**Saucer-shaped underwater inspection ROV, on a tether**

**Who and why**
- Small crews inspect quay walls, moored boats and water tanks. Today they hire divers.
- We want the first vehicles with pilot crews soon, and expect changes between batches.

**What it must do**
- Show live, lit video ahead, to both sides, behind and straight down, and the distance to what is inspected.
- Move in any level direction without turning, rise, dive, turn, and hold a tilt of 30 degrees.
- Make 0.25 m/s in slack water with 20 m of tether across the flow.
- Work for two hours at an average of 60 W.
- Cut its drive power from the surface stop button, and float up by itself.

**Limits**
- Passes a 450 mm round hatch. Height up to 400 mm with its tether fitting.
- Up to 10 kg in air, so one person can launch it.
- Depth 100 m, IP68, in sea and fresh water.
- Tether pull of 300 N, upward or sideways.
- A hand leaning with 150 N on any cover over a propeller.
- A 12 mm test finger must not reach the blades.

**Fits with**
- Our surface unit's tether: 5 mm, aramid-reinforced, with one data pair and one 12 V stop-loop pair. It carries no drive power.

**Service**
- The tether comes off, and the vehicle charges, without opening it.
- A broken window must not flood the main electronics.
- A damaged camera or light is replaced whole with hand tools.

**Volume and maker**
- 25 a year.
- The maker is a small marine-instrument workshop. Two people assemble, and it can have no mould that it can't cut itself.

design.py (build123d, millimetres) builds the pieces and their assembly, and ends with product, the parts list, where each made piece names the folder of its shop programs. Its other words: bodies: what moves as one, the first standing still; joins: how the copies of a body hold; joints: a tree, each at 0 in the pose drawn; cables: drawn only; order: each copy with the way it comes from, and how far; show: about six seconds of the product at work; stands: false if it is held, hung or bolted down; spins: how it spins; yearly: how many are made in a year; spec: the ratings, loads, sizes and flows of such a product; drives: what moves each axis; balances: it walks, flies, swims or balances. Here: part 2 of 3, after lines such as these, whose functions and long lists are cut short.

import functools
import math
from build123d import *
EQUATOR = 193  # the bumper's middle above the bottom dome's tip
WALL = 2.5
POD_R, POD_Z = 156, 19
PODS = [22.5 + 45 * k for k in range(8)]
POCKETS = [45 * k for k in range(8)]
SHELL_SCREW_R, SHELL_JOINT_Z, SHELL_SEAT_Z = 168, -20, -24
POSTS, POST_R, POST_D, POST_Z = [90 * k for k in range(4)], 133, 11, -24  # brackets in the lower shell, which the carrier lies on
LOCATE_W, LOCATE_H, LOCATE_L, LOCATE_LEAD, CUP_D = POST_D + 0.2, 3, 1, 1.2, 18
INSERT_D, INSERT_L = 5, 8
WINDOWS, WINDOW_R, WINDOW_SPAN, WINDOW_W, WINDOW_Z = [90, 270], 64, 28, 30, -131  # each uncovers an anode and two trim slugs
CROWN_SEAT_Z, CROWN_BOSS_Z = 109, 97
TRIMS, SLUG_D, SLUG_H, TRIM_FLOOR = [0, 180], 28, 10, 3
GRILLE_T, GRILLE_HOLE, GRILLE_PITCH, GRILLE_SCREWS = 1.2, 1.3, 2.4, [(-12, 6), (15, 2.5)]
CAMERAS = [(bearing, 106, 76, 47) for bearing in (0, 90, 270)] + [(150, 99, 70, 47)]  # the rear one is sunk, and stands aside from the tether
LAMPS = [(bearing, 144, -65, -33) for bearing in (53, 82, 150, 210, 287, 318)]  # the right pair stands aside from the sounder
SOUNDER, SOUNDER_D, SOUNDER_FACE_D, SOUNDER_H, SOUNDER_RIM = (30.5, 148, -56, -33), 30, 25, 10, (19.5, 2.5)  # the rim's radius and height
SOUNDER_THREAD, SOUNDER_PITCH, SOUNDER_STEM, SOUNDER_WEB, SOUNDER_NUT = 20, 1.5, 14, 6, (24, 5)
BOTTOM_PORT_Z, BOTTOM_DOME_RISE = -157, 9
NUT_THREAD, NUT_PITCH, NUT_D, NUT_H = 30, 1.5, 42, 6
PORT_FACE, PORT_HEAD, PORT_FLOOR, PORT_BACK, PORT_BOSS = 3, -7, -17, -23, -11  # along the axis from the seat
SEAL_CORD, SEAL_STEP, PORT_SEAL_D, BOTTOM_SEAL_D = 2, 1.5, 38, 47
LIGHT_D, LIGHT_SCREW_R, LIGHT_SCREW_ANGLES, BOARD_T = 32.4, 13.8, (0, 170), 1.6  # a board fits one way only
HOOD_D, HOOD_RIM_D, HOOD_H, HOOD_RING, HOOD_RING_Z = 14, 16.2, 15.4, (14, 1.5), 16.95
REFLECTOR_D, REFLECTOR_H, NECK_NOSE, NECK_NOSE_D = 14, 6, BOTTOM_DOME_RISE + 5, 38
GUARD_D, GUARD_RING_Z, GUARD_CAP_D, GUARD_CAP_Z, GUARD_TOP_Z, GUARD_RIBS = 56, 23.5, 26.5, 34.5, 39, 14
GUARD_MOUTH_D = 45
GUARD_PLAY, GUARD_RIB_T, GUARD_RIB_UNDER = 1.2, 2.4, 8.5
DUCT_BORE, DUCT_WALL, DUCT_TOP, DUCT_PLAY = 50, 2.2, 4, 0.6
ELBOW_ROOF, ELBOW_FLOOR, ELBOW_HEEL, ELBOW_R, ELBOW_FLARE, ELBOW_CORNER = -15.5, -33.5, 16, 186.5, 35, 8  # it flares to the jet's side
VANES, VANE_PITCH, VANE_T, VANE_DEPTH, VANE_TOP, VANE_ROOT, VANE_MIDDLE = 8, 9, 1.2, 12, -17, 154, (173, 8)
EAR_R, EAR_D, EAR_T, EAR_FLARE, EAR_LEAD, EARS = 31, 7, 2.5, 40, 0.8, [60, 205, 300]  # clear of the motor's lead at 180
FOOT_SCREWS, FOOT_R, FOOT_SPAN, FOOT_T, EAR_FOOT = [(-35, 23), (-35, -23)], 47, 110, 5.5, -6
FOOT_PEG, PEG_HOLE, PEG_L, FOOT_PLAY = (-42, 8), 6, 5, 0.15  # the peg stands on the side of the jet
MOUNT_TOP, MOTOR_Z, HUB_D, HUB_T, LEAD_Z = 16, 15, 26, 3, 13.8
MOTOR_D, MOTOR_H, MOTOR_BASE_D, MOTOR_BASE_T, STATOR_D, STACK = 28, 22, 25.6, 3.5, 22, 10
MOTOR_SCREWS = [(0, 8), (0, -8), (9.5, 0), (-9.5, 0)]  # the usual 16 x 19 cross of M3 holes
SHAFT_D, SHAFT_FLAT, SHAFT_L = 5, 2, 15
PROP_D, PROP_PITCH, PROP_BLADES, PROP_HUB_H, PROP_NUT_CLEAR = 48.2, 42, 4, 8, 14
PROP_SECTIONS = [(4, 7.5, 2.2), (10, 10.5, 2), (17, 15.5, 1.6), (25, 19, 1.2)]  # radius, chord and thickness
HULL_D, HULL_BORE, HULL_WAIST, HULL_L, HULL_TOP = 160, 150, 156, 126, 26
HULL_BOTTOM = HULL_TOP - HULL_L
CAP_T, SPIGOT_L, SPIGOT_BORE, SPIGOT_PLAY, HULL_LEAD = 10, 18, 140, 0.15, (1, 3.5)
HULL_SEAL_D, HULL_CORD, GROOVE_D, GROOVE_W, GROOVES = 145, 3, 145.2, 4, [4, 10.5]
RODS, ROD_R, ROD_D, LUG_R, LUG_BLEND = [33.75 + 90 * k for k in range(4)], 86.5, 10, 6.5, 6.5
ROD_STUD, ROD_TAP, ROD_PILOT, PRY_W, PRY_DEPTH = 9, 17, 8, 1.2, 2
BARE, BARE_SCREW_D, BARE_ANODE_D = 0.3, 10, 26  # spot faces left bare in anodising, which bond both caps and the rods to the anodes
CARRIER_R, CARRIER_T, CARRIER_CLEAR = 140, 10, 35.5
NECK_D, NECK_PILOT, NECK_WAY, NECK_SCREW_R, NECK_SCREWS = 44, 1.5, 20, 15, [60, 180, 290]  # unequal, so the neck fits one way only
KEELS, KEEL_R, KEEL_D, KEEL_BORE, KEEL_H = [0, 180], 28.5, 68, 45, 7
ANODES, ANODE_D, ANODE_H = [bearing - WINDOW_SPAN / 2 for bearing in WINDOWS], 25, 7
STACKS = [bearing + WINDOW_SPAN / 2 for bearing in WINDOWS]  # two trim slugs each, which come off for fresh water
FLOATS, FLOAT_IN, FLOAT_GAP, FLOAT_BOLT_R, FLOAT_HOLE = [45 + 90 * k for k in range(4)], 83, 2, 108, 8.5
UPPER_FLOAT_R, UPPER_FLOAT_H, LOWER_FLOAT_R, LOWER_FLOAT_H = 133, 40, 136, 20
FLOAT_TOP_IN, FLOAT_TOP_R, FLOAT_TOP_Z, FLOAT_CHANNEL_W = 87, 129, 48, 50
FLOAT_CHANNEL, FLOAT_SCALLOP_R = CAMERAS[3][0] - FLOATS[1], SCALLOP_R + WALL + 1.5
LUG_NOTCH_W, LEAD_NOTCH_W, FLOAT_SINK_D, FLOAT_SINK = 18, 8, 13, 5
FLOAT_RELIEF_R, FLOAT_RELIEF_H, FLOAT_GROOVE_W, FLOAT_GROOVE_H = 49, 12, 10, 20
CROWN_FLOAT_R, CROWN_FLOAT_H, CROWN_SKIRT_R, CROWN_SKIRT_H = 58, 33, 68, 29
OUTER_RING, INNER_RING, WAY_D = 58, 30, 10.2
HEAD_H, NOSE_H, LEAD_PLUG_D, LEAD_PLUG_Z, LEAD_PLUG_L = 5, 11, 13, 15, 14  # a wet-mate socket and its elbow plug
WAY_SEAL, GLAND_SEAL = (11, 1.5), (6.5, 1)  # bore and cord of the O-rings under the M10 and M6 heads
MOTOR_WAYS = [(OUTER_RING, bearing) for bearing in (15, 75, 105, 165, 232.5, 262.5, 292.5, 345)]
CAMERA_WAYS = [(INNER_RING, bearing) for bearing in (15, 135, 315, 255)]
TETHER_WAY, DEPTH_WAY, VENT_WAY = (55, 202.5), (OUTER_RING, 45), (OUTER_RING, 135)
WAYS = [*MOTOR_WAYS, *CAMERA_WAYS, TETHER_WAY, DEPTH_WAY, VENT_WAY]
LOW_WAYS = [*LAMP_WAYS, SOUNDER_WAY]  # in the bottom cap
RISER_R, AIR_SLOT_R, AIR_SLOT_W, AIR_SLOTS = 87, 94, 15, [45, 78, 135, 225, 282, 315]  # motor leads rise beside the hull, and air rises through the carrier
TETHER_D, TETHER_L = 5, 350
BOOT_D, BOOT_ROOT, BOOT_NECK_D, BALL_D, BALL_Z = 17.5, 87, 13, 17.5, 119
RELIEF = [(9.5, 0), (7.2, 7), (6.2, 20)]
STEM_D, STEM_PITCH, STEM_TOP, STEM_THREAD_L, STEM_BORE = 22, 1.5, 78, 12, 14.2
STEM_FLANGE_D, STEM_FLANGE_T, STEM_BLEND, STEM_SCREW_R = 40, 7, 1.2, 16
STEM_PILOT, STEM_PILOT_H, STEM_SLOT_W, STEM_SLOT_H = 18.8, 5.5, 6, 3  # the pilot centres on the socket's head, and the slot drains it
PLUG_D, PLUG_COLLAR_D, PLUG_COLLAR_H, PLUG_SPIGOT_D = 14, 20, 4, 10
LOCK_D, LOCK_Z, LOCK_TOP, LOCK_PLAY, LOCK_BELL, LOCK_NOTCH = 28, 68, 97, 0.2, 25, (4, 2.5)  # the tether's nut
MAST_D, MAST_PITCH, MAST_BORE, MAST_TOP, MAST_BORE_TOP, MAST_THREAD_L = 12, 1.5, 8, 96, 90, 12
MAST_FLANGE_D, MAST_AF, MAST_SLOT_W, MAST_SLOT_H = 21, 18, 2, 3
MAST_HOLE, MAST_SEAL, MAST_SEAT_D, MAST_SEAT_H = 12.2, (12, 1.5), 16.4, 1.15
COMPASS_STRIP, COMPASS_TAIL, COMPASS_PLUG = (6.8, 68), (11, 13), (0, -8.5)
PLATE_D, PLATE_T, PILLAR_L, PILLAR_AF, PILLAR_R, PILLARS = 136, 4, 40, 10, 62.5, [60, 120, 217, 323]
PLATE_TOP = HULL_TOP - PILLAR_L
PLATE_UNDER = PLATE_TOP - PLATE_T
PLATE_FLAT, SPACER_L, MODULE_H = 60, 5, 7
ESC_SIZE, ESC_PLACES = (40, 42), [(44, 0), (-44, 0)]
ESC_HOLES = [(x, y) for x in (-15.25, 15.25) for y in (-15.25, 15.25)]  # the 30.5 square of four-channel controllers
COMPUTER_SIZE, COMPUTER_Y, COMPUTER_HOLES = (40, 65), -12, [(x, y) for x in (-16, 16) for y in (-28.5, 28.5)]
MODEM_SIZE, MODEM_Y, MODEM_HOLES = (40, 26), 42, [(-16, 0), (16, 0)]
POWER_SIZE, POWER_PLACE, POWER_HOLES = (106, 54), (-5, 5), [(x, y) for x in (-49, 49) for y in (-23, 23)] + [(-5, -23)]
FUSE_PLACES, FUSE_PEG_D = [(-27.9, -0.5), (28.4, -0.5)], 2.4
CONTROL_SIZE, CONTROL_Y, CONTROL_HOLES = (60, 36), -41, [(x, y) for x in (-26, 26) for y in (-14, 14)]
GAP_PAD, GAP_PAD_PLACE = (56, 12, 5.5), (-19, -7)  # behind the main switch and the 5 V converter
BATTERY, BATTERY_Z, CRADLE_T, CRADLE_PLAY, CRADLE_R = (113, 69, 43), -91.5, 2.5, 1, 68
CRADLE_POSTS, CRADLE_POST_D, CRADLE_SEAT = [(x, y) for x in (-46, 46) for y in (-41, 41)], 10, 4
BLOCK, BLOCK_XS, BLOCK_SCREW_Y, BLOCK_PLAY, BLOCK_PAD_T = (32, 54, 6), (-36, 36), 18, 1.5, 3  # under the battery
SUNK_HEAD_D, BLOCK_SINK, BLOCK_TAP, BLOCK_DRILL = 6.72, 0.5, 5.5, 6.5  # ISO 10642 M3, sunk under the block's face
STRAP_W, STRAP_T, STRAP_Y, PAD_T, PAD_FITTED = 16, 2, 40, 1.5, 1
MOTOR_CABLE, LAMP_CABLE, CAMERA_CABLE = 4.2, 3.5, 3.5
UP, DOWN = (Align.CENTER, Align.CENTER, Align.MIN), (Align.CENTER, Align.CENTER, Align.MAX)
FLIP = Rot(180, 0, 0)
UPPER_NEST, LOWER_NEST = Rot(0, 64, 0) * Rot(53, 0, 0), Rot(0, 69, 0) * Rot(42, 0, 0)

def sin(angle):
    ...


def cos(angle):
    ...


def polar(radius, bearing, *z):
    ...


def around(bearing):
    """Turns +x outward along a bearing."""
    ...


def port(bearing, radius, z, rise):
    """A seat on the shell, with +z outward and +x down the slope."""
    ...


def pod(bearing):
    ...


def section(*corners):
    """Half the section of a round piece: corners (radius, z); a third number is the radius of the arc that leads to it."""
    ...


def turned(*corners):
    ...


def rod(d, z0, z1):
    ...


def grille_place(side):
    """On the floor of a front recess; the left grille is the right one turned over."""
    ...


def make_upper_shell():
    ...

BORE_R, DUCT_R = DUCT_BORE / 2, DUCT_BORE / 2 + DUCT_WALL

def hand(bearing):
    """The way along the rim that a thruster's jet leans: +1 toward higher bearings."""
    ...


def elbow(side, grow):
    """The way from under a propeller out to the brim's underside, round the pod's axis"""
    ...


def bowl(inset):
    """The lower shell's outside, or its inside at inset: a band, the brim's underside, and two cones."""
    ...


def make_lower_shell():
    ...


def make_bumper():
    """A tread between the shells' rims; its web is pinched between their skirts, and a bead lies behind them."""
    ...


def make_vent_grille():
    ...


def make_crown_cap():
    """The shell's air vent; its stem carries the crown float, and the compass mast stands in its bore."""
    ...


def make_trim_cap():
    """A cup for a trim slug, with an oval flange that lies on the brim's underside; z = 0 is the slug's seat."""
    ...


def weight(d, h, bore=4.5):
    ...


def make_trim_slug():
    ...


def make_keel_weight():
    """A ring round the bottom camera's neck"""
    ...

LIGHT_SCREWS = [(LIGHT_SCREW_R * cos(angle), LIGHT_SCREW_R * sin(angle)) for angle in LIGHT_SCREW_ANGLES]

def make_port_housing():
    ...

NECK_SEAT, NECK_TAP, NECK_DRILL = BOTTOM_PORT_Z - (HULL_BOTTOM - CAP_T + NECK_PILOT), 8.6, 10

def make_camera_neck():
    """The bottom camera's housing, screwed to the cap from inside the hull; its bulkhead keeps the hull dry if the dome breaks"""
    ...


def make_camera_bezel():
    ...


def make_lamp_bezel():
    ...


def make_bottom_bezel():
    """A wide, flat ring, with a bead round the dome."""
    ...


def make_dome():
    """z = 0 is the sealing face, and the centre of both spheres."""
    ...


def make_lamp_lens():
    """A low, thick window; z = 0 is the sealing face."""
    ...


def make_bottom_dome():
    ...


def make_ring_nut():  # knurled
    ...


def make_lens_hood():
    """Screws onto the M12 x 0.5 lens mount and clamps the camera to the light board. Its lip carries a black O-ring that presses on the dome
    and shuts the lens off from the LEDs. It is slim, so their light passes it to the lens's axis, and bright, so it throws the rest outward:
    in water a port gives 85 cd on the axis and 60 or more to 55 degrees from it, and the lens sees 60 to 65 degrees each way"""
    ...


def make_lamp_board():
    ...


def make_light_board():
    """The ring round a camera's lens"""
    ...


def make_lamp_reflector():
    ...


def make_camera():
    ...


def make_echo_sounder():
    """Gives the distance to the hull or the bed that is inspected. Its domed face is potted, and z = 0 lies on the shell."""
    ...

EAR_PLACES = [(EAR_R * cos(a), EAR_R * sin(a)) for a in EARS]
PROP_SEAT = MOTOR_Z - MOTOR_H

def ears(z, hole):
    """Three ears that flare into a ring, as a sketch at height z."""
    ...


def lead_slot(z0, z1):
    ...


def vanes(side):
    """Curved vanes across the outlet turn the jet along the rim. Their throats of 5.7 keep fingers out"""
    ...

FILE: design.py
def duct(side):
    """Upright round the propeller, with an elbow that ends over its outlet in the lower shell"""
    middle, nut_end = Pos(-POD_R, 0), PROP_SEAT - SHAFT_L - 2
    with BuildPart() as cascade:
        add(vanes(side))
        for bound in (elbow(side, 0.2), middle * bowl(0.3)):
            add(bound, mode=Mode.INTERSECT)
        add([middle * rod(2 * VANE_ROOT, 2 * ELBOW_FLOOR, 0), rod(PROP_NUT_CLEAR, nut_end, 0)], mode=Mode.SUBTRACT)
    with BuildPart() as tube:
        add(elbow(side, DUCT_WALL))
        add(middle * bowl(WALL + DUCT_PLAY), mode=Mode.INTERSECT)
        add(rod(2 * DUCT_R, ELBOW_ROOF + DUCT_WALL, DUCT_TOP))
        add(elbow(side, 0), mode=Mode.SUBTRACT)
        add(cascade.part)
        add(rod(DUCT_BORE, VANE_TOP, DUCT_TOP), mode=Mode.SUBTRACT)
        extrude(ears(DUCT_TOP, 2.3), amount=EAR_FOOT - DUCT_TOP)
        # A crescent foot on the carrier: its pilot and peg locate the pod, and the peg keeps it out of a seat of the other hand
        edge = CARRIER_CLEAR - FOOT_PLAY
        foot = section((BORE_R + 1, DUCT_TOP), (CARRIER_CLEAR, DUCT_TOP), (CARRIER_CLEAR + 1.5, FOOT_T), (FOOT_R, FOOT_T), (FOOT_R, 0),
            (edge, 0), (edge, EAR_FOOT + 1), (edge - 1, EAR_FOOT - 1), (BORE_R + 1, EAR_FOOT - 1))
        revolve(Rot(0, 0, 180 - FOOT_SPAN / 2) * foot, Axis.Z, FOOT_SPAN)
        peg = PEG_HOLE / 2 - 0.1
        add(foot_peg(side) * turned((0, 0), (peg, 0), (peg, 1 - PEG_L), (peg - 1, -PEG_L), (0, -PEG_L)))
        add([Pos(*screw) * rod(4, 0, FOOT_T) for screw in FOOT_SCREWS], mode=Mode.SUBTRACT)
        add([Pos(*ear) * rod(2.3, EAR_FOOT - 1, DUCT_TOP) for ear in EAR_PLACES], mode=Mode.SUBTRACT)
        revolve(section((BORE_R, DUCT_TOP - 1.5), (BORE_R, DUCT_TOP), (BORE_R + 1.4, DUCT_TOP), (BORE_R + 1.1, DUCT_TOP - 1.5)),
            Axis.Z, mode=Mode.SUBTRACT)  # pilot for the mount
    return tube.part


def foot_peg(side):
    return Pos(FOOT_PEG[0], side * FOOT_PEG[1])


def make_duct_right():
    return duct(1)


def make_duct_left():
    return duct(-1)


def make_motor_mount():
    """A ring that continues the duct, with three fins to the hub that the motor hangs from"""
    with BuildPart() as mount:
        revolve(section((BORE_R, DUCT_TOP - 1.3), (BORE_R, MOUNT_TOP), (BORE_R + 1, MOUNT_TOP), (BORE_R + 1.4, MOUNT_TOP - 0.5),
            (BORE_R + 1.4, DUCT_TOP), (BORE_R + 1.15, DUCT_TOP), (BORE_R + 0.9, DUCT_TOP - 1.3)), Axis.Z)
        extrude(ears(DUCT_TOP, 3.2), amount=EAR_T)
        with BuildSketch(Plane.XY.offset(MOTOR_Z)):
            Circle(HUB_D / 2)
        extrude(amount=HUB_T)
        with BuildSketch(Plane.XZ, mode=Mode.PRIVATE) as fin:
            Polygon((HUB_D / 2 - 1, MOTOR_Z), (MOTOR_D / 2 + 1.5, MOTOR_Z), (BORE_R + 0.5, DUCT_TOP + 3), (BORE_R + 0.5, MOUNT_TOP - 1),
                (BORE_R - 4, MOTOR_Z + HUB_T), (HUB_D / 2 - 1, MOTOR_Z + HUB_T), align=None)
        blade = extrude(Plane.XZ * fin.sketch_local, amount=1.2, both=True, mode=Mode.PRIVATE)
        add([Rot(0, 0, 120 * k) * blade for k in range(3)])
        with Locations(Plane.XY.offset(MOTOR_Z)):
            Cylinder(3, HUB_T, align=UP, mode=Mode.SUBTRACT)
            with Locations(MOTOR_SCREWS):
                Cylinder(1.7, HUB_T, align=UP, mode=Mode.SUBTRACT)
        add(lead_slot(LEAD_Z - 2.6, MOUNT_TOP + 1), mode=Mode.SUBTRACT)
    return mount.part


def make_pod_guard():
    """A cap on ribs. The slots between them are under 8 wide, against fingers; weed is wiped off, or blown off by reversing."""
    r, cap, mouth, top = GUARD_D / 2, GUARD_CAP_D / 2, GUARD_MOUTH_D / 2, DUCT_TOP + 2 * EAR_T
    with BuildPart() as guard:
        revolve(section((r, top - EAR_T), (r, POD_Z + 1), (r - 3.6, GUARD_RING_Z), (mouth, GUARD_RING_Z), (BORE_R, POD_Z), (BORE_R, top - EAR_T)),
            Axis.Z)
        extrude(ears(DUCT_TOP + EAR_T, 3.2), amount=EAR_T)
        add(rod(DUCT_BORE + 3.3, DUCT_TOP, MOUNT_TOP + 0.3), mode=Mode.SUBTRACT)
        revolve(section((0, GUARD_TOP_Z), (cap - 6, GUARD_TOP_Z), (cap - 4.5, GUARD_TOP_Z - 0.6, 2.5), (cap, GUARD_CAP_Z),
            (cap - 1, GUARD_CAP_Z - 1.2), (cap - 6.5, GUARD_TOP_Z - 2.2), (0, GUARD_TOP_Z - 2.2)), Axis.Z)
        with BuildSketch(Plane.XZ, mode=Mode.PRIVATE) as rib:
            Polygon((r - 3.9, GUARD_RING_Z - 0.3), (cap - 1.2, GUARD_CAP_Z + 0.6), (cap - 4, GUARD_CAP_Z + 1.6),
                (cap - 4, GUARD_CAP_Z - GUARD_RIB_UNDER), (BORE_R + 0.5, MOUNT_TOP + 1), align=None)
        blade = extrude(Plane.XZ * rib.sketch_local, amount=GUARD_RIB_T / 2, both=True, mode=Mode.PRIVATE)
        add([Rot(0, 0, 360 / GUARD_RIBS * (k + 0.5)) * blade for k in range(GUARD_RIBS)])
        tip = EAR_R + EAR_D / 2
        revolve(section((tip + 1, top - EAR_LEAD - 1), (tip + 1, top + 1), (tip - EAR_LEAD - 1, top + 1)), Axis.Z, mode=Mode.SUBTRACT)
        add(lead_slot(DUCT_TOP, LEAD_Z + 2.6), mode=Mode.SUBTRACT)  # open below, so the guard drops over the motor's lead
    return guard.part


def shaft_flat(z0, z1, play=0.0):
    return Solid.make_box(SHAFT_D, 2 * SHAFT_D, z1 - z0, Plane((SHAFT_FLAT + play, -SHAFT_D, z0)))


def make_propeller_right():
    """z = 0 lies on the motor's seat, and the blades below it"""
    with BuildPart() as propeller:
        for radius, chord, thickness in PROP_SECTIONS:
            with BuildSketch(Plane.YZ.offset(radius)):
                with Locations((0, -PROP_HUB_H / 2)):
                    SlotOverall(chord, thickness, rotation=math.degrees(math.atan2(PROP_PITCH, 2 * math.pi * radius)))
        blade = loft(mode=Mode.PRIVATE) & rod(PROP_D, -PROP_HUB_H - 2, 2)
        revolve(section((0, 0), (8, 0), (8, -2), (6, -PROP_HUB_H), (0, -PROP_HUB_H)), Axis.Z)
        add([Rot(0, 0, 360 / PROP_BLADES * (k + 0.5)) * blade for k in range(PROP_BLADES)])
        add(rod(SHAFT_D + 0.3, -PROP_HUB_H, 0) - shaft_flat(1 - PROP_HUB_H, 0, 0.15), mode=Mode.SUBTRACT)
    return propeller.part


def make_propeller_left():
    with BuildPart() as propeller:
        add(make_propeller_right())
        mirror(about=Plane.XZ, mode=Mode.REPLACE)
    return propeller.part


def make_motor_stator():
    """Base, bearing tube and potted windings; the mounting face is z = 0, and the shaft points down."""
    with BuildPart() as stator:
        Cylinder(MOTOR_BASE_D / 2, MOTOR_BASE_T, align=DOWN)
        add([rod(9, 4 - MOTOR_H, 0), rod(STATOR_D - 2, -MOTOR_BASE_T - STACK - 4.5, -MOTOR_BASE_T - 1.5),
            rod(STATOR_D, -MOTOR_BASE_T - STACK - 3, -MOTOR_BASE_T - 3)])
        add(rod(4.1, -MOTOR_H, 0), mode=Mode.SUBTRACT)
        with Locations(MOTOR_SCREWS):
            Cylinder(1.5, MOTOR_BASE_T, align=DOWN, mode=Mode.SUBTRACT)
    return stator.part


def make_motor_rotor():
    r, inner, top = MOTOR_D / 2, STATOR_D / 2 + 0.3, -MOTOR_BASE_T - 0.8
    with BuildPart() as rotor:
        revolve(section((0, -0.5), (2, -0.5), (2, 3.8 - MOTOR_H), (inner, 3.4 - MOTOR_H), (inner, top), (r, top), (r, 3 - MOTOR_H),
            (r - 2, 1.2 - MOTOR_H), (6, 1.2 - MOTOR_H), (6, -MOTOR_H), (SHAFT_D / 2, -MOTOR_H), (SHAFT_D / 2, 0.5 - MOTOR_H - SHAFT_L),
            (SHAFT_D / 2 - 0.5, -MOTOR_H - SHAFT_L), (0, -MOTOR_H - SHAFT_L)), Axis.Z)
        add(shaft_flat(-MOTOR_H - SHAFT_L, -MOTOR_H), mode=Mode.SUBTRACT)
    return rotor.part


# ---------------------------------------------------------------- hull and frame, all

def make_hull_tube():
    """Thinned between the two seal bores, with a slot at each end to pry its cap off; z = 0 is its middle."""
    r, bore, waist, end = HULL_D / 2, HULL_BORE / 2, HULL_WAIST / 2, HULL_L / 2
    top = [(waist, end - SPIGOT_L - 5), (bore, end - SPIGOT_L - 5), (bore, end - HULL_LEAD[1]), (bore + HULL_LEAD[0], end), (r - PRY_DEPTH, end),
        (r - PRY_DEPTH, end - PRY_W), (r - 0.4, end - PRY_W), (r, end - PRY_W - 0.4)]
    return turned(*top, *[(x, -z) for x, z in reversed(top)])


def cap_outline():
    with BuildSketch() as outline:
        Circle(HULL_D / 2)
        with PolarLocations(ROD_R - LUG_R, len(RODS), RODS[0] - 90):
            SlotCenterToCenter(2 * LUG_R, 2 * LUG_R)
        fillet(outline.vertices().filter_by(lambda v: abs(math.hypot(v.X, v.Y) - HULL_D / 2) < 0.01 and abs(v.Y) > 1), LUG_BLEND)
    return outline.sketch


def spigot(side):
    """A cap's spigot with its two O-ring grooves, on the other side of z = 0 from the flange."""
    r, root = (HULL_BORE - SPIGOT_PLAY) / 2, GROOVE_D / 2
    grooves = [corner for z in GROOVES for corner in ((r, z), (root, z), (root, z + GROOVE_W), (r, z + GROOVE_W))]
    corners = [(SPIGOT_BORE / 2, 0), (r, 0), *grooves, (r, SPIGOT_L - 1.5), (r - 0.6, SPIGOT_L),
        (SPIGOT_BORE / 2 + 0.5, SPIGOT_L), (SPIGOT_BORE / 2, SPIGOT_L - 0.5)]
    return turned(*[(x, -side * z) for x, z in corners])


PILLAR_STUD, PILLAR_TAP, PILLAR_DRILL, CAP_TAP, CAP_DRILL = 5.5, 6.6, 7.7, 6.4, 7.5
ROD_HOLES, ANODE_HOLES = [polar(ROD_R, bearing) for bearing in RODS], [polar(WINDOW_R, bearing) for bearing in ANODES]
KEEL_HOLES = [polar(KEEL_R, bearing) for bearing in KEELS] + [polar(WINDOW_R, bearing) for bearing in STACKS] + ANODE_HOLES
STEM = around(TETHER_WAY[1]) * Pos(TETHER_WAY[0], 0)
STEM_SCREWS = [(STEM_SCREW_R * cos(45 + 90 * k), STEM_SCREW_R * sin(45 + 90 * k)) for k in range(4)]
STEM_HOLES = [tuple((STEM * Pos(*screw)).position)[:2] for screw in STEM_SCREWS]
BLOCK_SCREWS = [(0, BLOCK_SCREW_Y), (0, -BLOCK_SCREW_Y)]
BLOCK_HOLES = [(x + u, v) for x in BLOCK_XS for u, v in BLOCK_SCREWS]


def make_top_cap():
    with BuildPart() as cap:
        extrude(cap_outline(), amount=CAP_T)
        add(spigot(1))
        with Locations([polar(*way, CAP_T) for way in WAYS]):
            Hole(WAY_D / 2)
        with Locations((0, 0, CAP_T)):
            CounterBoreHole(MAST_HOLE / 2, MAST_SEAT_D / 2, MAST_SEAT_H)  # the seat of the compass mast's O-ring
        with Locations([(x, y, CAP_T) for x, y in ROD_HOLES]):
            CounterBoreHole(2.75, BARE_SCREW_D / 2, BARE)
        with Locations([(x, y, CAP_T) for x, y in STEM_HOLES]):
            Cylinder(2, CAP_DRILL, align=DOWN, mode=Mode.SUBTRACT)  # M4
        with Locations([polar(PILLAR_R, bearing) for bearing in PILLARS]):
            Cylinder(2, PILLAR_DRILL, align=UP, mode=Mode.SUBTRACT)  # M4
    return cap.part


def make_bottom_cap():
    with BuildPart() as cap:
        extrude(cap_outline(), amount=-CAP_T)
        add(spigot(-1))
        add([rod(NECK_WAY, -CAP_T, 0), rod(NECK_D + 0.2, -CAP_T, NECK_PILOT - CAP_T)], mode=Mode.SUBTRACT)
        for d, places in ((WAY_D, [polar(*way) for way in LOW_WAYS]), (4.5, [polar(NECK_SCREW_R, bearing) for bearing in NECK_SCREWS]),
                (5.5, ROD_HOLES)):
            with Locations(places):
                Hole(d / 2)
        for d, depth, places in ((4, CAP_DRILL, KEEL_HOLES), (BARE_SCREW_D, BARE, ROD_HOLES), (BARE_ANODE_D, BARE, ANODE_HOLES)):  # M4, and spot faces
            with Locations([(x, y, -CAP_T) for x, y in places]):
                Cylinder(d / 2, depth, align=UP, mode=Mode.SUBTRACT)
        with Locations(BLOCK_HOLES):
            Cylinder(1.5, BLOCK_DRILL, align=DOWN, mode=Mode.SUBTRACT)  # M3
    return cap.part


ROD_L, TOMMY_D, POST_TOMMY_Z = -CARRIER_T - HULL_BOTTOM, 3, 3
ROD_TOP, ROD_DRILL = ROD_L + CARRIER_T, ROD_TAP + 1.5


def tommy_hole(z):
    return Pos(0, 0, z) * Rot(0, 90, 0) * rod(TOMMY_D, -ROD_D, ROD_D)


def make_tie_rod():
    """From the bottom cap up through the carrier, with M5 in both ends; its pilot takes the lid post's clamp past the plastic."""
    r, pilot = ROD_D / 2, ROD_PILOT / 2 - 0.1
    with BuildPart() as tie:
        revolve(section((0, ROD_DRILL), (2.5, ROD_DRILL), (2.5, 0), (r - 0.3, 0), (r, 0.3), (r, ROD_L), (pilot, ROD_L), (pilot, ROD_TOP - 0.4),
            (pilot - 0.4, ROD_TOP), (2.5, ROD_TOP), (2.5, ROD_TOP - ROD_DRILL), (0, ROD_TOP - ROD_DRILL)), Axis.Z)
        add(tommy_hole(ROD_L / 2), mode=Mode.SUBTRACT)
    return tie.part


def make_lid_post():
    """Its M5 stud goes into a tie rod, so the hull stays on the carrier while the top cap is off."""
    r = ROD_D / 2
    with BuildPart() as post:
        revolve(section((0, -ROD_STUD), (1.9, -ROD_STUD), (2.5, 0.6 - ROD_STUD), (2.5, -2), (1.9, -2), (1.9, 0), (r - 0.3, 0), (r, 0.3),
            (r, HULL_TOP - 0.3), (r - 0.3, HULL_TOP), (2.5, HULL_TOP), (2.5, HULL_TOP - ROD_DRILL), (0, HULL_TOP - ROD_DRILL)), Axis.Z)
        add(tommy_hole(POST_TOMMY_Z), mode=Mode.SUBTRACT)
    return post.part


FOOT_PLACES = [(pod(bearing) * Pos(*screw)).position for bearing in PODS for screw in FOOT_SCREWS]
PEG_PLACES = [(pod(bearing) * foot_peg(hand(bearing))).position for bearing in PODS]
CARRIER_HOLES = {2.5: [(p.X, p.Y) for p in FOOT_PLACES], 4.5: [polar(FLOAT_BOLT_R, bearing) for bearing in FLOATS],
    5.5: [polar(POST_R, bearing) for bearing in POSTS], PEG_HOLE: [(p.X, p.Y) for p in PEG_PLACES], ROD_PILOT: ROD_HOLES}


def post_slots():
    with BuildSketch() as slots:
        with Locations([around(bearing) * Pos(POST_R + 10, 0) for bearing in POSTS]):
            SlotCenterToCenter(20 + LOCATE_L, LOCATE_W)
    return slots.sketch


def make_carrier():
    """The plate that joins hull, thrusters, floats and lower shell; its top is z = 0."""
    with BuildPart() as carrier:
        with BuildSketch():
            Circle(CARRIER_R)
            Circle(HULL_D / 2 + 0.4, mode=Mode.SUBTRACT)
            with Locations([polar(POD_R, bearing) for bearing in PODS]):
                Circle(CARRIER_CLEAR, mode=Mode.SUBTRACT)
            with Locations([around(bearing) * Pos(AIR_SLOT_R - 10, 0) for bearing in AIR_SLOTS]):
                RectangleRounded(20, AIR_SLOT_W, 4, mode=Mode.SUBTRACT)
            for d, places in CARRIER_HOLES.items():
                with Locations(places):
                    Circle(d / 2, mode=Mode.SUBTRACT)
        extrude(amount=-CARRIER_T)
        extrude(Pos(0, 0, -CARRIER_T) * post_slots(), amount=LOCATE_H, mode=Mode.SUBTRACT)
    return carrier.part


def float_outline(r, clear):
    """A quarter ring on +x that hugs the hull and two ducts, with a notch for a bracket at each end and a hole for its standoff."""
    with BuildSketch() as outline:
        with Locations((FLOAT_GAP * cos(45), 0)):
            Rectangle(2 * r, 2 * r, rotation=-45, align=(Align.MIN, Align.MIN))
        Circle(r, mode=Mode.INTERSECT)
        Circle(FLOAT_IN, mode=Mode.SUBTRACT)
        with PolarLocations(POD_R, 2, -PODS[0], 4 * PODS[0]):
            Circle(clear, mode=Mode.SUBTRACT)
        with PolarLocations(POST_R + 10, 2, -45, 180):
            SlotCenterToCenter(20, POST_D + 4, mode=Mode.SUBTRACT)
        with Locations((FLOAT_BOLT_R, 0)):
            Circle(FLOAT_HOLE / 2, mode=Mode.SUBTRACT)
        with PolarLocations(ROD_R - 5, 1, RODS[0] - FLOATS[0]):
            SlotCenterToCenter(10, LUG_NOTCH_W, mode=Mode.SUBTRACT)  # passes a cap's lug
    return outline.sketch


def make_upper_float():
    """Its raised top stands back from the shell and the leads, and has a channel for the rear camera and a well for its screw"""
    with BuildPart() as block:
        extrude(float_outline(UPPER_FLOAT_R, FLOAT_SCALLOP_R), amount=FLOAT_TOP_Z)
        with BuildSketch(Plane.XY.offset(UPPER_FLOAT_H)):
            Circle(POD_R)
            Circle(FLOAT_TOP_R, mode=Mode.SUBTRACT)
            Circle(FLOAT_TOP_IN)
            Rectangle(2 * POD_R, FLOAT_CHANNEL_W, rotation=FLOAT_CHANNEL)
            with Locations((FLOAT_BOLT_R, 0)):
                Circle(FLOAT_SINK_D / 2)
        extrude(amount=FLOAT_TOP_Z - UPPER_FLOAT_H, mode=Mode.SUBTRACT)
        with BuildSketch():
            with PolarLocations(FLOAT_IN, 2, -PODS[0], 4 * PODS[0]):
                SlotOverall(2 * (AIR_SLOT_R - FLOAT_IN), LEAD_NOTCH_W)  # the motor leads rise in these
        extrude(amount=FLOAT_TOP_Z, mode=Mode.SUBTRACT)
        with PolarLocations(POD_R, 2, -PODS[0], 4 * PODS[0]):
            Cylinder(FLOAT_RELIEF_R, FLOAT_RELIEF_H, align=UP, mode=Mode.SUBTRACT)  # over the ducts' feet
            Box(POD_R, FLOAT_GROOVE_W, FLOAT_GROOVE_H, align=UP, mode=Mode.SUBTRACT)  # over the motor leads
    return block.part


def make_lower_float():
    with BuildPart() as block:
        extrude(float_outline(LOWER_FLOAT_R, DUCT_R + 2), amount=LOWER_FLOAT_H)
        with Locations((FLOAT_BOLT_R, 0)):
            Cylinder(FLOAT_SINK_D / 2, FLOAT_SINK, align=UP, mode=Mode.SUBTRACT)  # sinks the bolt's head clear of the lamps' leads
    return block.part

def make_crown_float():
    with BuildPart() as block:
        Cylinder(CROWN_FLOAT_R, CROWN_FLOAT_H, align=UP)
        Cylinder(CROWN_SKIRT_R, CROWN_SKIRT_H, align=UP)
        with BuildSketch():
            Circle(NUT_THREAD / 2 + 0.3)
            with Locations(STEM * Pos(10, 0)):
                SlotCenterToCenter(20, LOCK_D + 3)
        extrude(amount=CROWN_FLOAT_H, mode=Mode.SUBTRACT)
    return block.part


# ---------------------------------------------------------------- tether

CAP_FACE, GLAND_STUD = HULL_TOP + CAP_T, 18
COLLAR_TOP = STEM_TOP + PLUG_COLLAR_H
BALL_TOP = BALL_Z + math.sqrt(BALL_D**2 - RELIEF[0][0] ** 2) / 2


def make_tether_stem():
    """A tube that is screwed to the top cap over the tether's socket. It guides the plug, and takes the tether's pull past socket and shell.
    Its M22 x 1.5 ends under the shell, which lifts off over it"""
    r, bore, pilot, flange, top = STEM_D / 2, STEM_BORE / 2, STEM_PILOT / 2, STEM_FLANGE_D / 2, CAP_FACE + STEM_FLANGE_T
    with BuildPart() as stem:
        revolve(section((bore, STEM_TOP - 0.6), (bore + 0.6, STEM_TOP), (r - 1, STEM_TOP), (r, STEM_TOP - 1), (r, top + STEM_BLEND),
            (r + STEM_BLEND, top, -STEM_BLEND), (flange - 0.4, top), (flange, top - 0.4), (flange, CAP_FACE), (pilot + 0.5, CAP_FACE),
            (pilot, CAP_FACE + 0.5), (pilot, CAP_FACE + STEM_PILOT_H), (bore, CAP_FACE + STEM_PILOT_H)), Axis.Z)
        with Locations((flange / 2, 0, CAP_FACE)):
            Box(flange + 1, STEM_SLOT_W, STEM_SLOT_H, align=UP, mode=Mode.SUBTRACT)
        add([Pos(*screw) * rod(4.5, CAP_FACE, top) for screw in STEM_SCREWS], mode=Mode.SUBTRACT)
    return stem.part


def make_tether_plug():
    """The tether's aramid is potted in its shell. Its collar seats on the stem before its end meets the socket's head"""
    r, collar, spigot, end, nose = PLUG_D / 2, PLUG_COLLAR_D / 2, PLUG_SPIGOT_D / 2, CAP_FACE + HEAD_H + 0.5, CAP_FACE + NOSE_H + 0.5
    return turned((0, nose), (5, nose), (5, end), (r - 0.6, end), (r, end + 0.6), (r, STEM_TOP), (collar, STEM_TOP), (collar, COLLAR_TOP),
        (spigot, COLLAR_TOP), (spigot, BOOT_ROOT), (0, BOOT_ROOT))


def make_tether_boot():
    """Cone, ball and sleeve are one bend stiffener of 95 Shore A polyurethane, moulded onto the plug and the tether's jacket.
    It bends from its root in the nut: 300 N square to the stem turns the tether at a radius of about 25, and 100 N at 20 or more."""
    r, ball, neck, spigot, bore = BOOT_D / 2, BALL_D / 2, BOOT_NECK_D / 2, PLUG_SPIGOT_D / 2, TETHER_D / 2
    under = BALL_Z - math.sqrt(ball**2 - neck**2)
    foot, *sleeve = [(d / 2, BALL_TOP + z) for d, z in RELIEF]
    return turned((bore, sleeve[-1][1]), *reversed(sleeve), foot, (ball, BALL_Z, ball), (neck, under, ball), (neck, under - 1.5),
        (r, BOOT_ROOT), (r, COLLAR_TOP), (spigot, COLLAR_TOP), (spigot, BOOT_ROOT), (bore, BOOT_ROOT))


def make_tether_nut():
    """Draws the plug's collar onto the stem, and backs the boot's root with a bell mouth. A forked key turns it from outside the shell"""
    r, thread, bore = LOCK_D / 2, STEM_D / 2, BOOT_D / 2 + LOCK_PLAY
    mouth = bore + LOCK_BELL - math.sqrt(LOCK_BELL**2 - (LOCK_TOP - BOOT_ROOT) ** 2)
    with BuildPart() as ring:
        revolve(section((thread + 0.6, LOCK_Z), (thread, LOCK_Z + 0.6), (thread, STEM_TOP - 1), (thread + 0.1, STEM_TOP - 1), (thread + 0.1, COLLAR_TOP),
            (bore, COLLAR_TOP), (bore, BOOT_ROOT), (mouth, LOCK_TOP, LOCK_BELL), (r - 0.5, LOCK_TOP), (r, LOCK_TOP - 0.5),
            (r, LOCK_Z + 0.8), (r - 0.8, LOCK_Z)), Axis.Z)
        with Locations((0, 0, LOCK_TOP)):
            Box(LOCK_NOTCH[0], LOCK_D + 2, LOCK_NOTCH[1], align=DOWN, mode=Mode.SUBTRACT)
    return ring.part


# ---------------------------------------------------------------- compass, all

MAST_END = CAP_FACE - GLAND_STUD


def make_compass_mast():
    """A dry tube that holds the compass in the crown, 130 above the battery: 40 A in the pack gives 2 uT there, against 20 of the earth's.
    Its flats lie along x, and a slot in its M12 x 1.5 stud clocks the board."""
    r, bore, flange, top = MAST_D / 2, MAST_BORE / 2, MAST_FLANGE_D / 2, CAP_FACE + HEAD_H
    with BuildPart() as mast:
        revolve(section((0, MAST_BORE_TOP), (0, MAST_TOP), (r - 2, MAST_TOP), (r, MAST_TOP - 3), (r, top + 1), (r + 1, top, -1), (flange - 0.4, top),
            (flange, top - 0.4), (flange, CAP_FACE), (r, CAP_FACE), (r, MAST_END + 0.9), (r - 0.9, MAST_END), (bore, MAST_END), (bore, MAST_BORE_TOP)), Axis.Z)
        with Locations([(0, side * MAST_AF, CAP_FACE) for side in (1, -1)]):
            Box(MAST_FLANGE_D, MAST_AF, HEAD_H, align=UP, mode=Mode.SUBTRACT)
        with Locations((0, 0, MAST_END)):
            Box(MAST_D + 2, MAST_SLOT_W, MAST_SLOT_H, align=UP, mode=Mode.SUBTRACT)
    return mast.part


def make_compass_board():
    """A strip with the sensor at its tip and the socket on its tail; the shoulder at y = 0 seats in the mast's slot."""
    with BuildPart() as board:
        with BuildSketch() as outline:
            Rectangle(*COMPASS_STRIP, align=(Align.CENTER, Align.MIN))
            Rectangle(*COMPASS_TAIL, align=(Align.CENTER, Align.MAX))
            fillet(outline.vertices(), 0.5)
        extrude(amount=BOARD_T)
    return board.part


# ---------------------------------------------------------------- electronics, all

def shifted(points, x, y):
    return [(u + x, v + y) for u, v in points]


MODULE_SCREWS = [p for place in ESC_PLACES
    for p in shifted(ESC_HOLES, *place)] + shifted(COMPUTER_HOLES, 0, COMPUTER_Y) + shifted(MODEM_HOLES, 0, MODEM_Y)
BOARD_SCREWS = shifted([(-x, y) for x, y in POWER_HOLES], *POWER_PLACE) + shifted(CONTROL_HOLES, 0, CONTROL_Y)
PLATE_HOLES, PLATE_TAPS = [polar(PILLAR_R, bearing) for bearing in PILLARS], MODULE_SCREWS + BOARD_SCREWS + CRADLE_POSTS


def make_heat_plate():
    """Between the controllers above and the boards below; wires pass its two flats."""
    with BuildPart() as plate:
        with BuildSketch():
            Circle(PLATE_D / 2)
            Rectangle(PLATE_D + 2, 2 * PLATE_FLAT, mode=Mode.INTERSECT)
            with Locations(PLATE_TAPS):
                Circle(1.5, mode=Mode.SUBTRACT)  # M3
            with Locations(PLATE_HOLES):
                Circle(2.25, mode=Mode.SUBTRACT)
        extrude(amount=PLATE_T)
    return plate.part


PAD_Z = BATTERY_Z + BATTERY[2]
STRAP_Z = PAD_Z + PAD_FITTED


def make_battery_cradle():
    """Its screws go up through the hollow posts, so it comes off with the boards left in place. The battery's gap pads pass through its floor."""
    length, width = BATTERY[0] + CRADLE_PLAY, BATTERY[1] + CRADLE_PLAY
    with BuildPart() as cradle:
        with BuildSketch(Plane.XY.offset(BATTERY_Z - CRADLE_T)):
            RectangleRounded(length + 2 * CRADLE_T, width + 2 * CRADLE_T, 2 + CRADLE_T)
            Circle(CRADLE_R, mode=Mode.INTERSECT)
            with Locations([(x, 0) for x, y in CRADLE_POSTS if y > 0] + [(0, 0)]):
                Rectangle(7, 2 * STRAP_Y)
        extrude(amount=CRADLE_T + 12)
        add([Pos(*post) * rod(CRADLE_POST_D, BATTERY_Z - CRADLE_T, PLATE_UNDER) for post in CRADLE_POSTS])
        add([Pos(*post) * (rod(6.5, BATTERY_Z - CRADLE_T, PLATE_UNDER - CRADLE_SEAT) + rod(3.5, BATTERY_Z, PLATE_UNDER)) for post in CRADLE_POSTS],
            mode=Mode.SUBTRACT)
        add([Pos(0, y) * (rod(8, BATTERY_Z - CRADLE_T, STRAP_Z) - rod(2.3, STRAP_Z - 13, STRAP_Z)) for y in (STRAP_Y, -STRAP_Y)])
        with BuildSketch(Plane.XY.offset(BATTERY_Z)):
            RectangleRounded(length, width, 2)
        extrude(amount=12, mode=Mode.SUBTRACT)
        with BuildSketch(Plane.XY.offset(BATTERY_Z)):
            with Locations([(x, 0) for x in BLOCK_XS]):
                RectangleRounded(BLOCK[0] + 2 * BLOCK_PLAY, BLOCK[1] + 2 * BLOCK_PLAY, 2)
        extrude(amount=-CRADLE_T, mode=Mode.SUBTRACT)
    return cradle.part


def make_battery_strap():
    with BuildPart() as strap:
        with BuildSketch():
            SlotCenterToCenter(2 * STRAP_Y, STRAP_W, rotation=90)
            with Locations((0, STRAP_Y), (0, -STRAP_Y)):
                Circle(1.7, mode=Mode.SUBTRACT)
        extrude(amount=STRAP_T)
    return strap.part


def make_battery_pad():
    """Drawn as sold; the strap squeezes it by a third."""
    with BuildPart() as pad:
        Box(STRAP_W - 1, BATTERY[1] - 8, PAD_T, align=UP)
    return pad.part


def make_battery():
    """Two layers of six 18650 cells, 110.4 x 65.2 x 36.8, bedded in thermal filler on an aluminium base, with the protection board on top."""
    with BuildPart() as pack:
        Box(*BATTERY, align=UP)
        fillet(pack.edges().filter_by(Axis.Z), 2)
    return pack.part


def make_cooling_block():
    """Screwed to the bottom cap on thermal paste. Two of them and their pads lead about 1.5 W/K from the battery to the sea,
    so a whole discharge at the rated 40 A warms it by about 22 K."""
    with BuildPart() as block:
        with BuildSketch():
            RectangleRounded(*BLOCK[:2], 3)
        extrude(amount=BLOCK[2])
        with Locations([(x, y, BLOCK[2]) for x, y in BLOCK_SCREWS]):
            CounterSinkHole(1.7, SUNK_HEAD_D / 2 + BLOCK_SINK, counter_sink_angle=90)
    return block.part


def make_cooling_pad():
    """Drawn as sold; it sticks to the battery's base, and closing the hull squeezes it by a sixth on its block."""
    with BuildPart() as pad:
        Box(*BLOCK[:2], BLOCK_PAD_T, align=DOWN)
    return pad.part


def make_gap_pad():
    """Drawn as sold; it takes the power board's heat to the heat plate."""
    with BuildPart() as pad:
        Box(*GAP_PAD, align=DOWN)
    return pad.part


def bare_board(size, holes):
    with BuildPart() as board:
        with BuildSketch():
            RectangleRounded(*size, 2)
            with Locations(holes):
                Circle(1.6, mode=Mode.SUBTRACT)
        extrude(amount=BOARD_T)
    return board.part


def make_power_board():
    with BuildPart() as board:
        add(bare_board(POWER_SIZE, POWER_HOLES))
        with Locations(FUSE_PLACES):
            Hole(FUSE_PEG_D / 2)
    return board.part


def make_control_board():
    return bare_board(CONTROL_SIZE, CONTROL_HOLES)


ESC_CHANNELS, PHASE_PITCH = [(x, y) for y in (-18.5, 18.5) for x in (-8, 8)], 2.4
ESC_POWER, ESC_SIGNAL = [(-2.2, 0), (2.2, 0)], (-14, 0)
COMPUTER_SOCKETS = {"camera 1": (0, 4), "camera 2": (10, 14), "camera 3": (-10, 14), "camera 4": (-10, -6),
    "camera 5": (10, -6), "modem": (0, 26), "power": (8, -18), "control": (-8, -18), "sounder": (0, -26)}
MODEM_SOCKETS = {"tether": (6, -7), "computer": (-6, -7), "power": (0, 3)}
SOCKET_H = 3


def module(size, holes, sockets, sink):
    """A bought board with its heat spreader and its own spacers below, and its keyed sockets on top."""
    with BuildPart() as unit:
        with BuildSketch(Plane.XY.offset(MODULE_H - BOARD_T)):
            RectangleRounded(*size, 3)
        extrude(amount=BOARD_T)
        Box(*sink, MODULE_H - BOARD_T, align=UP)
        with Locations(holes):
            Cylinder(3, MODULE_H - BOARD_T, align=UP)
            Cylinder(1.6, MODULE_H, align=UP, mode=Mode.SUBTRACT)
        with Locations([(*p, MODULE_H) for p in sockets]):
            Box(7, 4, SOCKET_H, align=UP)
    return unit.part


def make_speed_controller():
    with BuildPart() as unit:
        add(module(ESC_SIZE, ESC_HOLES, [ESC_SIGNAL, *ESC_CHANNELS], (22, 36)))
        with Locations([(*p, MODULE_H) for p in ESC_POWER]):
            Box(3.5, 6, SOCKET_H + 0.5, align=UP)
        with Locations((0, 0, MODULE_H)):
            with GridLocations(18, 12, 2, 2):
                Box(4, 4, 1, align=UP)
    return unit.part


def make_video_computer():
    return module(COMPUTER_SIZE, COMPUTER_HOLES, COMPUTER_SOCKETS.values(), (30, 44))


def make_tether_modem():
    return module(MODEM_SIZE, MODEM_HOLES, MODEM_SOCKETS.values(), (18, 18))


def make_leak_probe():
    with BuildPart() as probe:
        Box(16, 8, 3, align=UP)
    return probe.part


# ---------------------------------------------------------------- standard parts

def hexagon(af, z0, z1):
    with BuildPart() as prism:
        with BuildSketch(Plane.XY.offset(z0)):
            RegularPolygon(af / 2, 6, major_radius=False)
        extrude(amount=z1 - z0)
    return prism.part


def cap_screw(d, length, head, key):
    return turned((0, d), (head / 2 - d / 10, d), (head / 2, 0.9 * d), (head / 2, 0), (d / 2, 0), (d / 2, d / 8 - length),
        (3 * d / 8, -length), (0, -length)) - hexagon(key, d / 2, d)


def button_screw(d, length, key):
    head, high = 1.9 * d, 0.55 * d
    return turned((0, high), (0.39 * d, high), (head / 2, 0.08 * d, d), (head / 2, 0), (d / 2, 0), (d / 2, d / 8 - length),
        (3 * d / 8, -length), (0, -length)) - hexagon(key, 0.15 * d, high)


def sunk_screw(d, length, head, key):
    return turned((0, 0), (head / 2, 0), (d / 2, (d - head) / 2), (d / 2, d / 8 - length), (3 * d / 8, -length), (0, -length)) - hexagon(key, -0.4 * d, 0)


def tapping_screw(d, length):
    head, high = 1.9 * d, 0.83 * d
    cross = [Pos(0, 0, high) * Rot(0, 0, a) * Solid.make_box(d, d / 5, d / 2, Plane((-d / 2, -d / 10, -d / 2))) for a in (0, 90)]
    return turned((0, high), (0.62 * d, high), (head / 2, 0.48 * d), (head / 2, 0), (d / 2, 0),
        (d / 2, 0.8 * d - length), (d / 10, -length), (0, -length)) - cross


def nut(d, af, high, collar=0.0):
    return (hexagon(af, 0, high) + rod(af - 0.5, 0, high + collar)) - rod(d, 0, high + collar)


def sleeve(bore, d, high):
    return rod(d, 0, high) - rod(bore, 0, high)


def o_ring(bore, cord):
    return Solid.make_torus((bore + cord) / 2, cord / 2)


def make_float_standoff():
    return hexagon(7, 0, UPPER_FLOAT_H) - [rod(4, 0, 10), rod(4, UPPER_FLOAT_H - 10, UPPER_FLOAT_H)]


def make_pillar():
    return (hexagon(PILLAR_AF, 0, PILLAR_L) + rod(4, -PILLAR_STUD, 0)) - rod(4, PILLAR_L - 10, PILLAR_L)


def bulkhead(af, high, d, stud, seal):
    """A hexagon head on a threaded stud, with a groove that squeezes its O-ring by a quarter."""
    bore, cord = seal
    with BuildPart() as fitting:
        add(hexagon(af, 0, high))
        add(sleeve(bore, bore + 2.7 * cord, 0.75 * cord), mode=Mode.SUBTRACT)
        Cylinder(d / 2, stud, align=DOWN)
    return fitting.part


def head_seal(seal):
    return Pos(0, 0, 0.375 * seal[1]) * o_ring(*seal)


def make_hull_socket():
    return bulkhead(16, HEAD_H, 10, GLAND_STUD, WAY_SEAL) + rod(10, HEAD_H, NOSE_H)


def make_lead_plug():
    """An elbow toward +x on a locking ring, in its socket's coordinates."""
    with BuildPart() as plug:
        add([rod(LEAD_PLUG_D, HEAD_H + 0.5, NOSE_H + 1), rod(LEAD_PLUG_D - 3, NOSE_H + 1, LEAD_PLUG_Z + 4)])
        add(Pos(0, 0, LEAD_PLUG_Z) * Rot(0, 90, 0) * Solid.make_cone(2.9, 2.5, LEAD_PLUG_L))
        add(rod(10, HEAD_H, NOSE_H), mode=Mode.SUBTRACT)
    return plug.part


PORT_GLAND_H, PORT_STUD = 10, PORT_FLOOR - PORT_BACK


def make_port_gland():
    return (bulkhead(10, 4, 6, PORT_STUD, GLAND_SEAL) + rod(8, 4, PORT_GLAND_H)) - rod(LAMP_CABLE + 0.2, -PORT_STUD, PORT_GLAND_H)


def make_depth_sensor():
    return bulkhead(16, 9, 10, GLAND_STUD, WAY_SEAL) - rod(4, 6, 9)


def make_vacuum_plug():
    return (bulkhead(16, 6, 10, GLAND_STUD, WAY_SEAL) + rod(12, 6, 11)) - hexagon(5, 6, 11)


# ---------------------------------------------------------------- places

BODY = Pos(0, 0, EQUATOR)
THRUSTERS = [BODY * pod(bearing) for bearing in PODS]
PORTS = [BODY * port(*seat) for seat in CAMERAS + LAMPS]
SOUNDER_PORT = BODY * port(*SOUNDER)
BOTTOM_PORT = BODY * Pos(0, 0, BOTTOM_PORT_Z) * FLIP
BOTTOM_EYE = BOTTOM_PORT * Pos(0, 0, NECK_NOSE)
LIGHTS, EYES, BEAMS = [*PORTS, BOTTOM_EYE], [*PORTS[: len(CAMERAS)], BOTTOM_EYE], PORTS[len(CAMERAS) :]
POWER_BOARD = BODY * Pos(*POWER_PLACE, PLATE_UNDER - SPACER_L) * Rot(0, 180, 0)
CONTROL_BOARD = BODY * Pos(0, CONTROL_Y, PLATE_UNDER - SPACER_L) * Rot(0, 180, 0)
ESCS = [BODY * Pos(x, y, PLATE_TOP) * Rot(0, 0, 0 if x > 0 else 180) for x, y in ESC_PLACES]
COMPUTER, MODEM = BODY * Pos(0, COMPUTER_Y, PLATE_TOP), BODY * Pos(0, MODEM_Y, PLATE_TOP)
LEAK_PROBE = BODY * Pos(-62, 0, HULL_BOTTOM) * Rot(0, 0, 90)
COMPASS = BODY * Pos(0, BOARD_T / 2, MAST_END + MAST_SLOT_H) * Rot(90, 0, 0)
GRILLES = [BODY * grille_place(side) for side in (1, -1)]
GRILLE_HEADS = [place * Pos(x, side * y, GRILLE_T) for place, side in zip(GRILLES, (1, -1)) for x, y in GRILLE_SCREWS]


def at(radius, bearing, z):
    return BODY * Pos(*polar(radius, bearing, z))


def plug_place(way, heading):
    return at(*way, CAP_FACE) * around(heading)


def toward(way, radius, bearing):
    (x0, y0), (x1, y1) = polar(*way), polar(radius, bearing)
    return plug_place(way, math.degrees(math.atan2(x1 - x0, y0 - y1)))


def low_socket(way, turn=0):
    return at(*way, HULL_BOTTOM - CAP_T) * around(way[1] + turn) * FLIP


LOW_TURN = 60
MOTOR_PLUGS = [toward(way, RISER_R, bearing) for way, bearing in zip(MOTOR_WAYS, PODS)]
LOW_PLUGS = [low_socket(way, LOW_TURN) for way in LOW_WAYS]
CAMERA_PLUGS = [plug_place(way, way[1] + 60) for way in CAMERA_WAYS]


def seal_place(place):
    return place * Pos(0, 0, PORT_FACE - SEAL_STEP / 2)


if __name__ == "__main__":
    pod_guard, motor_mount, duct_right, duct_left = make_pod_guard(), make_motor_mount(), make_duct_right(), make_duct_left()
    stator, rotor, propeller_right, propeller_left = make_motor_stator(), make_motor_rotor(), make_propeller_right(), make_propeller_left()
    housing, camera_bezel, lamp_bezel, clear_dome, ring_nut = make_port_housing(), make_camera_bezel(), make_lamp_bezel(), make_dome(), make_ring_nut()
    light_board, camera, lens_hood, port_gland = make_light_board(), make_camera(), make_lens_hood(), make_port_gland()
    lamp_board, reflector, lamp_lens, hood_ring = make_lamp_board(), make_lamp_reflector(), make_lamp_lens(), o_ring(*HOOD_RING)
    hull_socket, lead_plug, lid_post, standoff = make_hull_socket(), make_lead_plug(), make_lid_post(), make_float_standoff()
    tie_rod, upper_float, lower_float = make_tie_rod(), make_upper_float(), make_lower_float()
    grille, trim_cap, trim_slug = make_vent_grille(), make_trim_cap(), make_trim_slug()
    pillar, speed_controller = make_pillar(), make_speed_controller()
    m2x5, stem_screw, m4x16, m4x30 = cap_screw(2, 5, 3.8, 1.5), cap_screw(4, 12, 7, 3), cap_screw(4, 16, 7, 3), cap_screw(4, 30, 7, 3)
    m3x6, m3x8, m3x10, m5x25 = button_screw(3, 6, 2), button_screw(3, 8, 2), button_screw(3, 10, 2), button_screw(5, 25, 3)
    m4x8, m4x12, m4x25 = button_screw(4, 8, 2.5), button_screw(4, 12, 2.5), button_screw(4, 25, 2.5)
    cooling_block, cooling_pad, block_screw = make_cooling_block(), make_cooling_pad(), sunk_screw(3, 10, SUNK_HEAD_D, 2)
    tapping_small, tapping_middle, tapping_large = tapping_screw(2.9, 13), tapping_screw(3.5, 9.5), tapping_screw(3.5, 13)
    m5_nut, m10_nut, anode = nut(5, 8, 4.7, 1.5), nut(10, 16, 5), weight(ANODE_D, ANODE_H)
    insert = rod(INSERT_D, -INSERT_L, 0) - rod(4, -INSERT_L, 0)
    float_spacer, board_spacer, washer = sleeve(4.3, 8, LOWER_FLOAT_H - FLOAT_SINK), sleeve(3.2, 6, SPACER_L), sleeve(4.3, 12, 1)
    hull_seal, port_seal = o_ring(HULL_SEAL_D, HULL_CORD), o_ring(PORT_SEAL_D, SEAL_CORD)
    way_seal, gland_seal = head_seal(WAY_SEAL), head_seal(GLAND_SEAL)
    float_under, hull_under = -CARRIER_T - LOWER_FLOAT_H, HULL_BOTTOM - CAP_T
    float_seat = float_under + FLOAT_SINK

    assembly = Compound(children=[
        BODY * UPPER_NEST.inverse() * make_upper_shell(),  # Upper shell-1
        BODY * LOWER_NEST.inverse() * make_lower_shell(),  # Lower shell-1
        BODY * make_bumper(),  # Bumper-1
        GRILLES[0] * grille,  # Vent grille-1
        GRILLES[1] * Pos(0, 0, GRILLE_T) * FLIP * grille,  # Vent grille-2
        *[place * tapping_middle for place in GRILLE_HEADS],  # Grille screw
        BODY * Pos(0, 0, CROWN_SEAT_Z) * make_crown_cap(),  # Crown cap-1
        BODY * Pos(0, 0, CROWN_BOSS_Z - CROWN_FLOAT_H) * make_crown_float(),  # Crown float-1
        *[at(SHELL_SCREW_R, bearing, SHELL_JOINT_Z) * FLIP * insert for bearing in POCKETS],  # Insert
        *[at(POST_R, bearing, LOCATE_H - CARRIER_T) * insert for bearing in POSTS],  # Insert
        *[at(POST_R, bearing, 0) * washer for bearing in POSTS],  # Post washer
        *[at(POST_R, bearing, 1) * m4x16 for bearing in POSTS],  # Post screw
        *[at(SHELL_SCREW_R, bearing, SHELL_SEAT_Z) * FLIP * m4x12 for bearing in POCKETS if bearing not in TRIMS],  # Shell screw
        *[at(SHELL_SCREW_R, bearing, SHELL_SEAT_Z) * trim_slug for bearing in TRIMS],  # Trim slug
        *[at(SHELL_SCREW_R, bearing, SHELL_SEAT_Z) * around(bearing) * trim_cap for bearing in TRIMS],  # Trim cap
        *[at(SHELL_SCREW_R, bearing, SHELL_SEAT_Z - SLUG_H - TRIM_FLOOR) * FLIP * m4x25 for bearing in TRIMS],  # Trim screw

        *[place * duct_right for place in THRUSTERS[0::2]],  # Duct right
        *[place * duct_left for place in THRUSTERS[1::2]],  # Duct left
        *[place * motor_mount for place in THRUSTERS],  # Motor mount
        *[place * pod_guard for place in THRUSTERS],  # Pod guard
        *[place * Pos(0, 0, MOTOR_Z) * stator for place in THRUSTERS],  # Motor stator
        *[place * Pos(0, 0, MOTOR_Z) * rotor for place in THRUSTERS],  # Motor rotor
        *[place * Pos(0, 0, PROP_SEAT) * propeller_right for place in THRUSTERS[0::2]],  # Propeller right
        *[place * Pos(0, 0, PROP_SEAT) * propeller_left for place in THRUSTERS[1::2]],  # Propeller left
        *[place * Pos(0, 0, PROP_SEAT - PROP_HUB_H) * FLIP * m5_nut for place in THRUSTERS],  # Propeller nut
        *[place * Pos(x, y, MOTOR_Z + HUB_T) * m3x6 for place in THRUSTERS for x, y in MOTOR_SCREWS],  # Motor screw
        *[place * Pos(x, y, DUCT_TOP + 2 * EAR_T) * tapping_small for place in THRUSTERS for x, y in EAR_PLACES],  # Guard screw
        *[place * Pos(x, y, FOOT_T) * tapping_large for place in THRUSTERS for x, y in FOOT_SCREWS],  # Foot screw

        *[place * housing for place in PORTS],  # Port housing
        BOTTOM_PORT * make_camera_neck(),  # Camera neck-1
        *[at(NECK_SCREW_R, bearing, HULL_BOTTOM) * m4x16 for bearing in NECK_SCREWS],  # Neck screw
        *[place * light_board for place in EYES],  # Light board
        *[place * lamp_board for place in BEAMS],  # Lamp board
        *[place * Pos(0, 0, BOARD_T) * reflector for place in BEAMS],  # Lamp reflector
        *[place * Pos(x, y, BOARD_T) * m2x5 for place in LIGHTS for x, y in LIGHT_SCREWS],  # Board screw
        *[place * camera for place in EYES],  # Camera
        *[place * Pos(0, 0, BOARD_T) * lens_hood for place in EYES],  # Lens hood
        *[place * Pos(0, 0, HOOD_RING_Z) * hood_ring for place in EYES],  # Hood ring
        *[seal_place(place) * port_seal for place in PORTS],  # Port seal
        BOTTOM_PORT * Pos(0, 0, NECK_SEAT + SEAL_STEP / 2) * port_seal,  # Port seal-11
        seal_place(BOTTOM_PORT) * o_ring(BOTTOM_SEAL_D, SEAL_CORD),  # Bottom seal-1
        *[place * Pos(0, 0, PORT_FACE) * clear_dome for place in PORTS[: len(CAMERAS)]],  # Dome
        *[place * Pos(0, 0, PORT_FACE) * lamp_lens for place in BEAMS],  # Lamp lens
        BOTTOM_PORT * Pos(0, 0, PORT_FACE) * make_bottom_dome(),  # Bottom dome-1
        *[place * camera_bezel for place in PORTS[: len(CAMERAS)]],  # Camera bezel
        *[place * lamp_bezel for place in BEAMS],  # Lamp bezel
        BOTTOM_PORT * make_bottom_bezel(),  # Bottom bezel-1
        *[place * Pos(0, 0, PORT_BACK) * FLIP * port_gland for place in LIGHTS],  # Port penetrator
        *[place * Pos(0, 0, PORT_BACK) * FLIP * gland_seal for place in LIGHTS],  # Penetrator seal
        *[place * Pos(0, 0, PORT_BOSS) * ring_nut for place in PORTS],  # Ring nut
        BODY * Pos(0, 0, CROWN_BOSS_Z - CROWN_FLOAT_H) * ring_nut,  # Ring nut-11
        SOUNDER_PORT * make_echo_sounder(),  # Echo sounder-1
        SOUNDER_PORT * Pos(0, 0, -SOUNDER_WEB) * FLIP * Rot(0, 0, 30) * nut(SOUNDER_THREAD, *SOUNDER_NUT),  # Sounder nut-1

        BODY * Pos(0, 0, HULL_TOP - HULL_L / 2) * make_hull_tube(),  # Hull tube-1
        BODY * Pos(0, 0, HULL_TOP) * make_top_cap(),  # Top cap-1
        BODY * Pos(0, 0, HULL_BOTTOM) * make_bottom_cap(),  # Bottom cap-1
        *[BODY * Pos(0, 0, face + way * (z + GROOVE_W / 2)) * hull_seal for face, way in ((HULL_BOTTOM, 1), (HULL_TOP, -1)) for z in GROOVES],  # Hull seal
        *[at(ROD_R, bearing, HULL_BOTTOM) * around(bearing + 90) * tie_rod for bearing in RODS],  # Tie rod
        *[at(ROD_R, bearing, 0) * around(bearing + 90) * lid_post for bearing in RODS],  # Lid post
        *[at(ROD_R, bearing, hull_under + BARE) * FLIP * m5x25 for bearing in RODS],  # Cap screw

        *[at(ROD_R, bearing, CAP_FACE - BARE) * m5x25 for bearing in RODS],  # Cap screw
        BODY * Pos(0, 0, hull_under) * make_keel_weight(),  # Keel weight-1
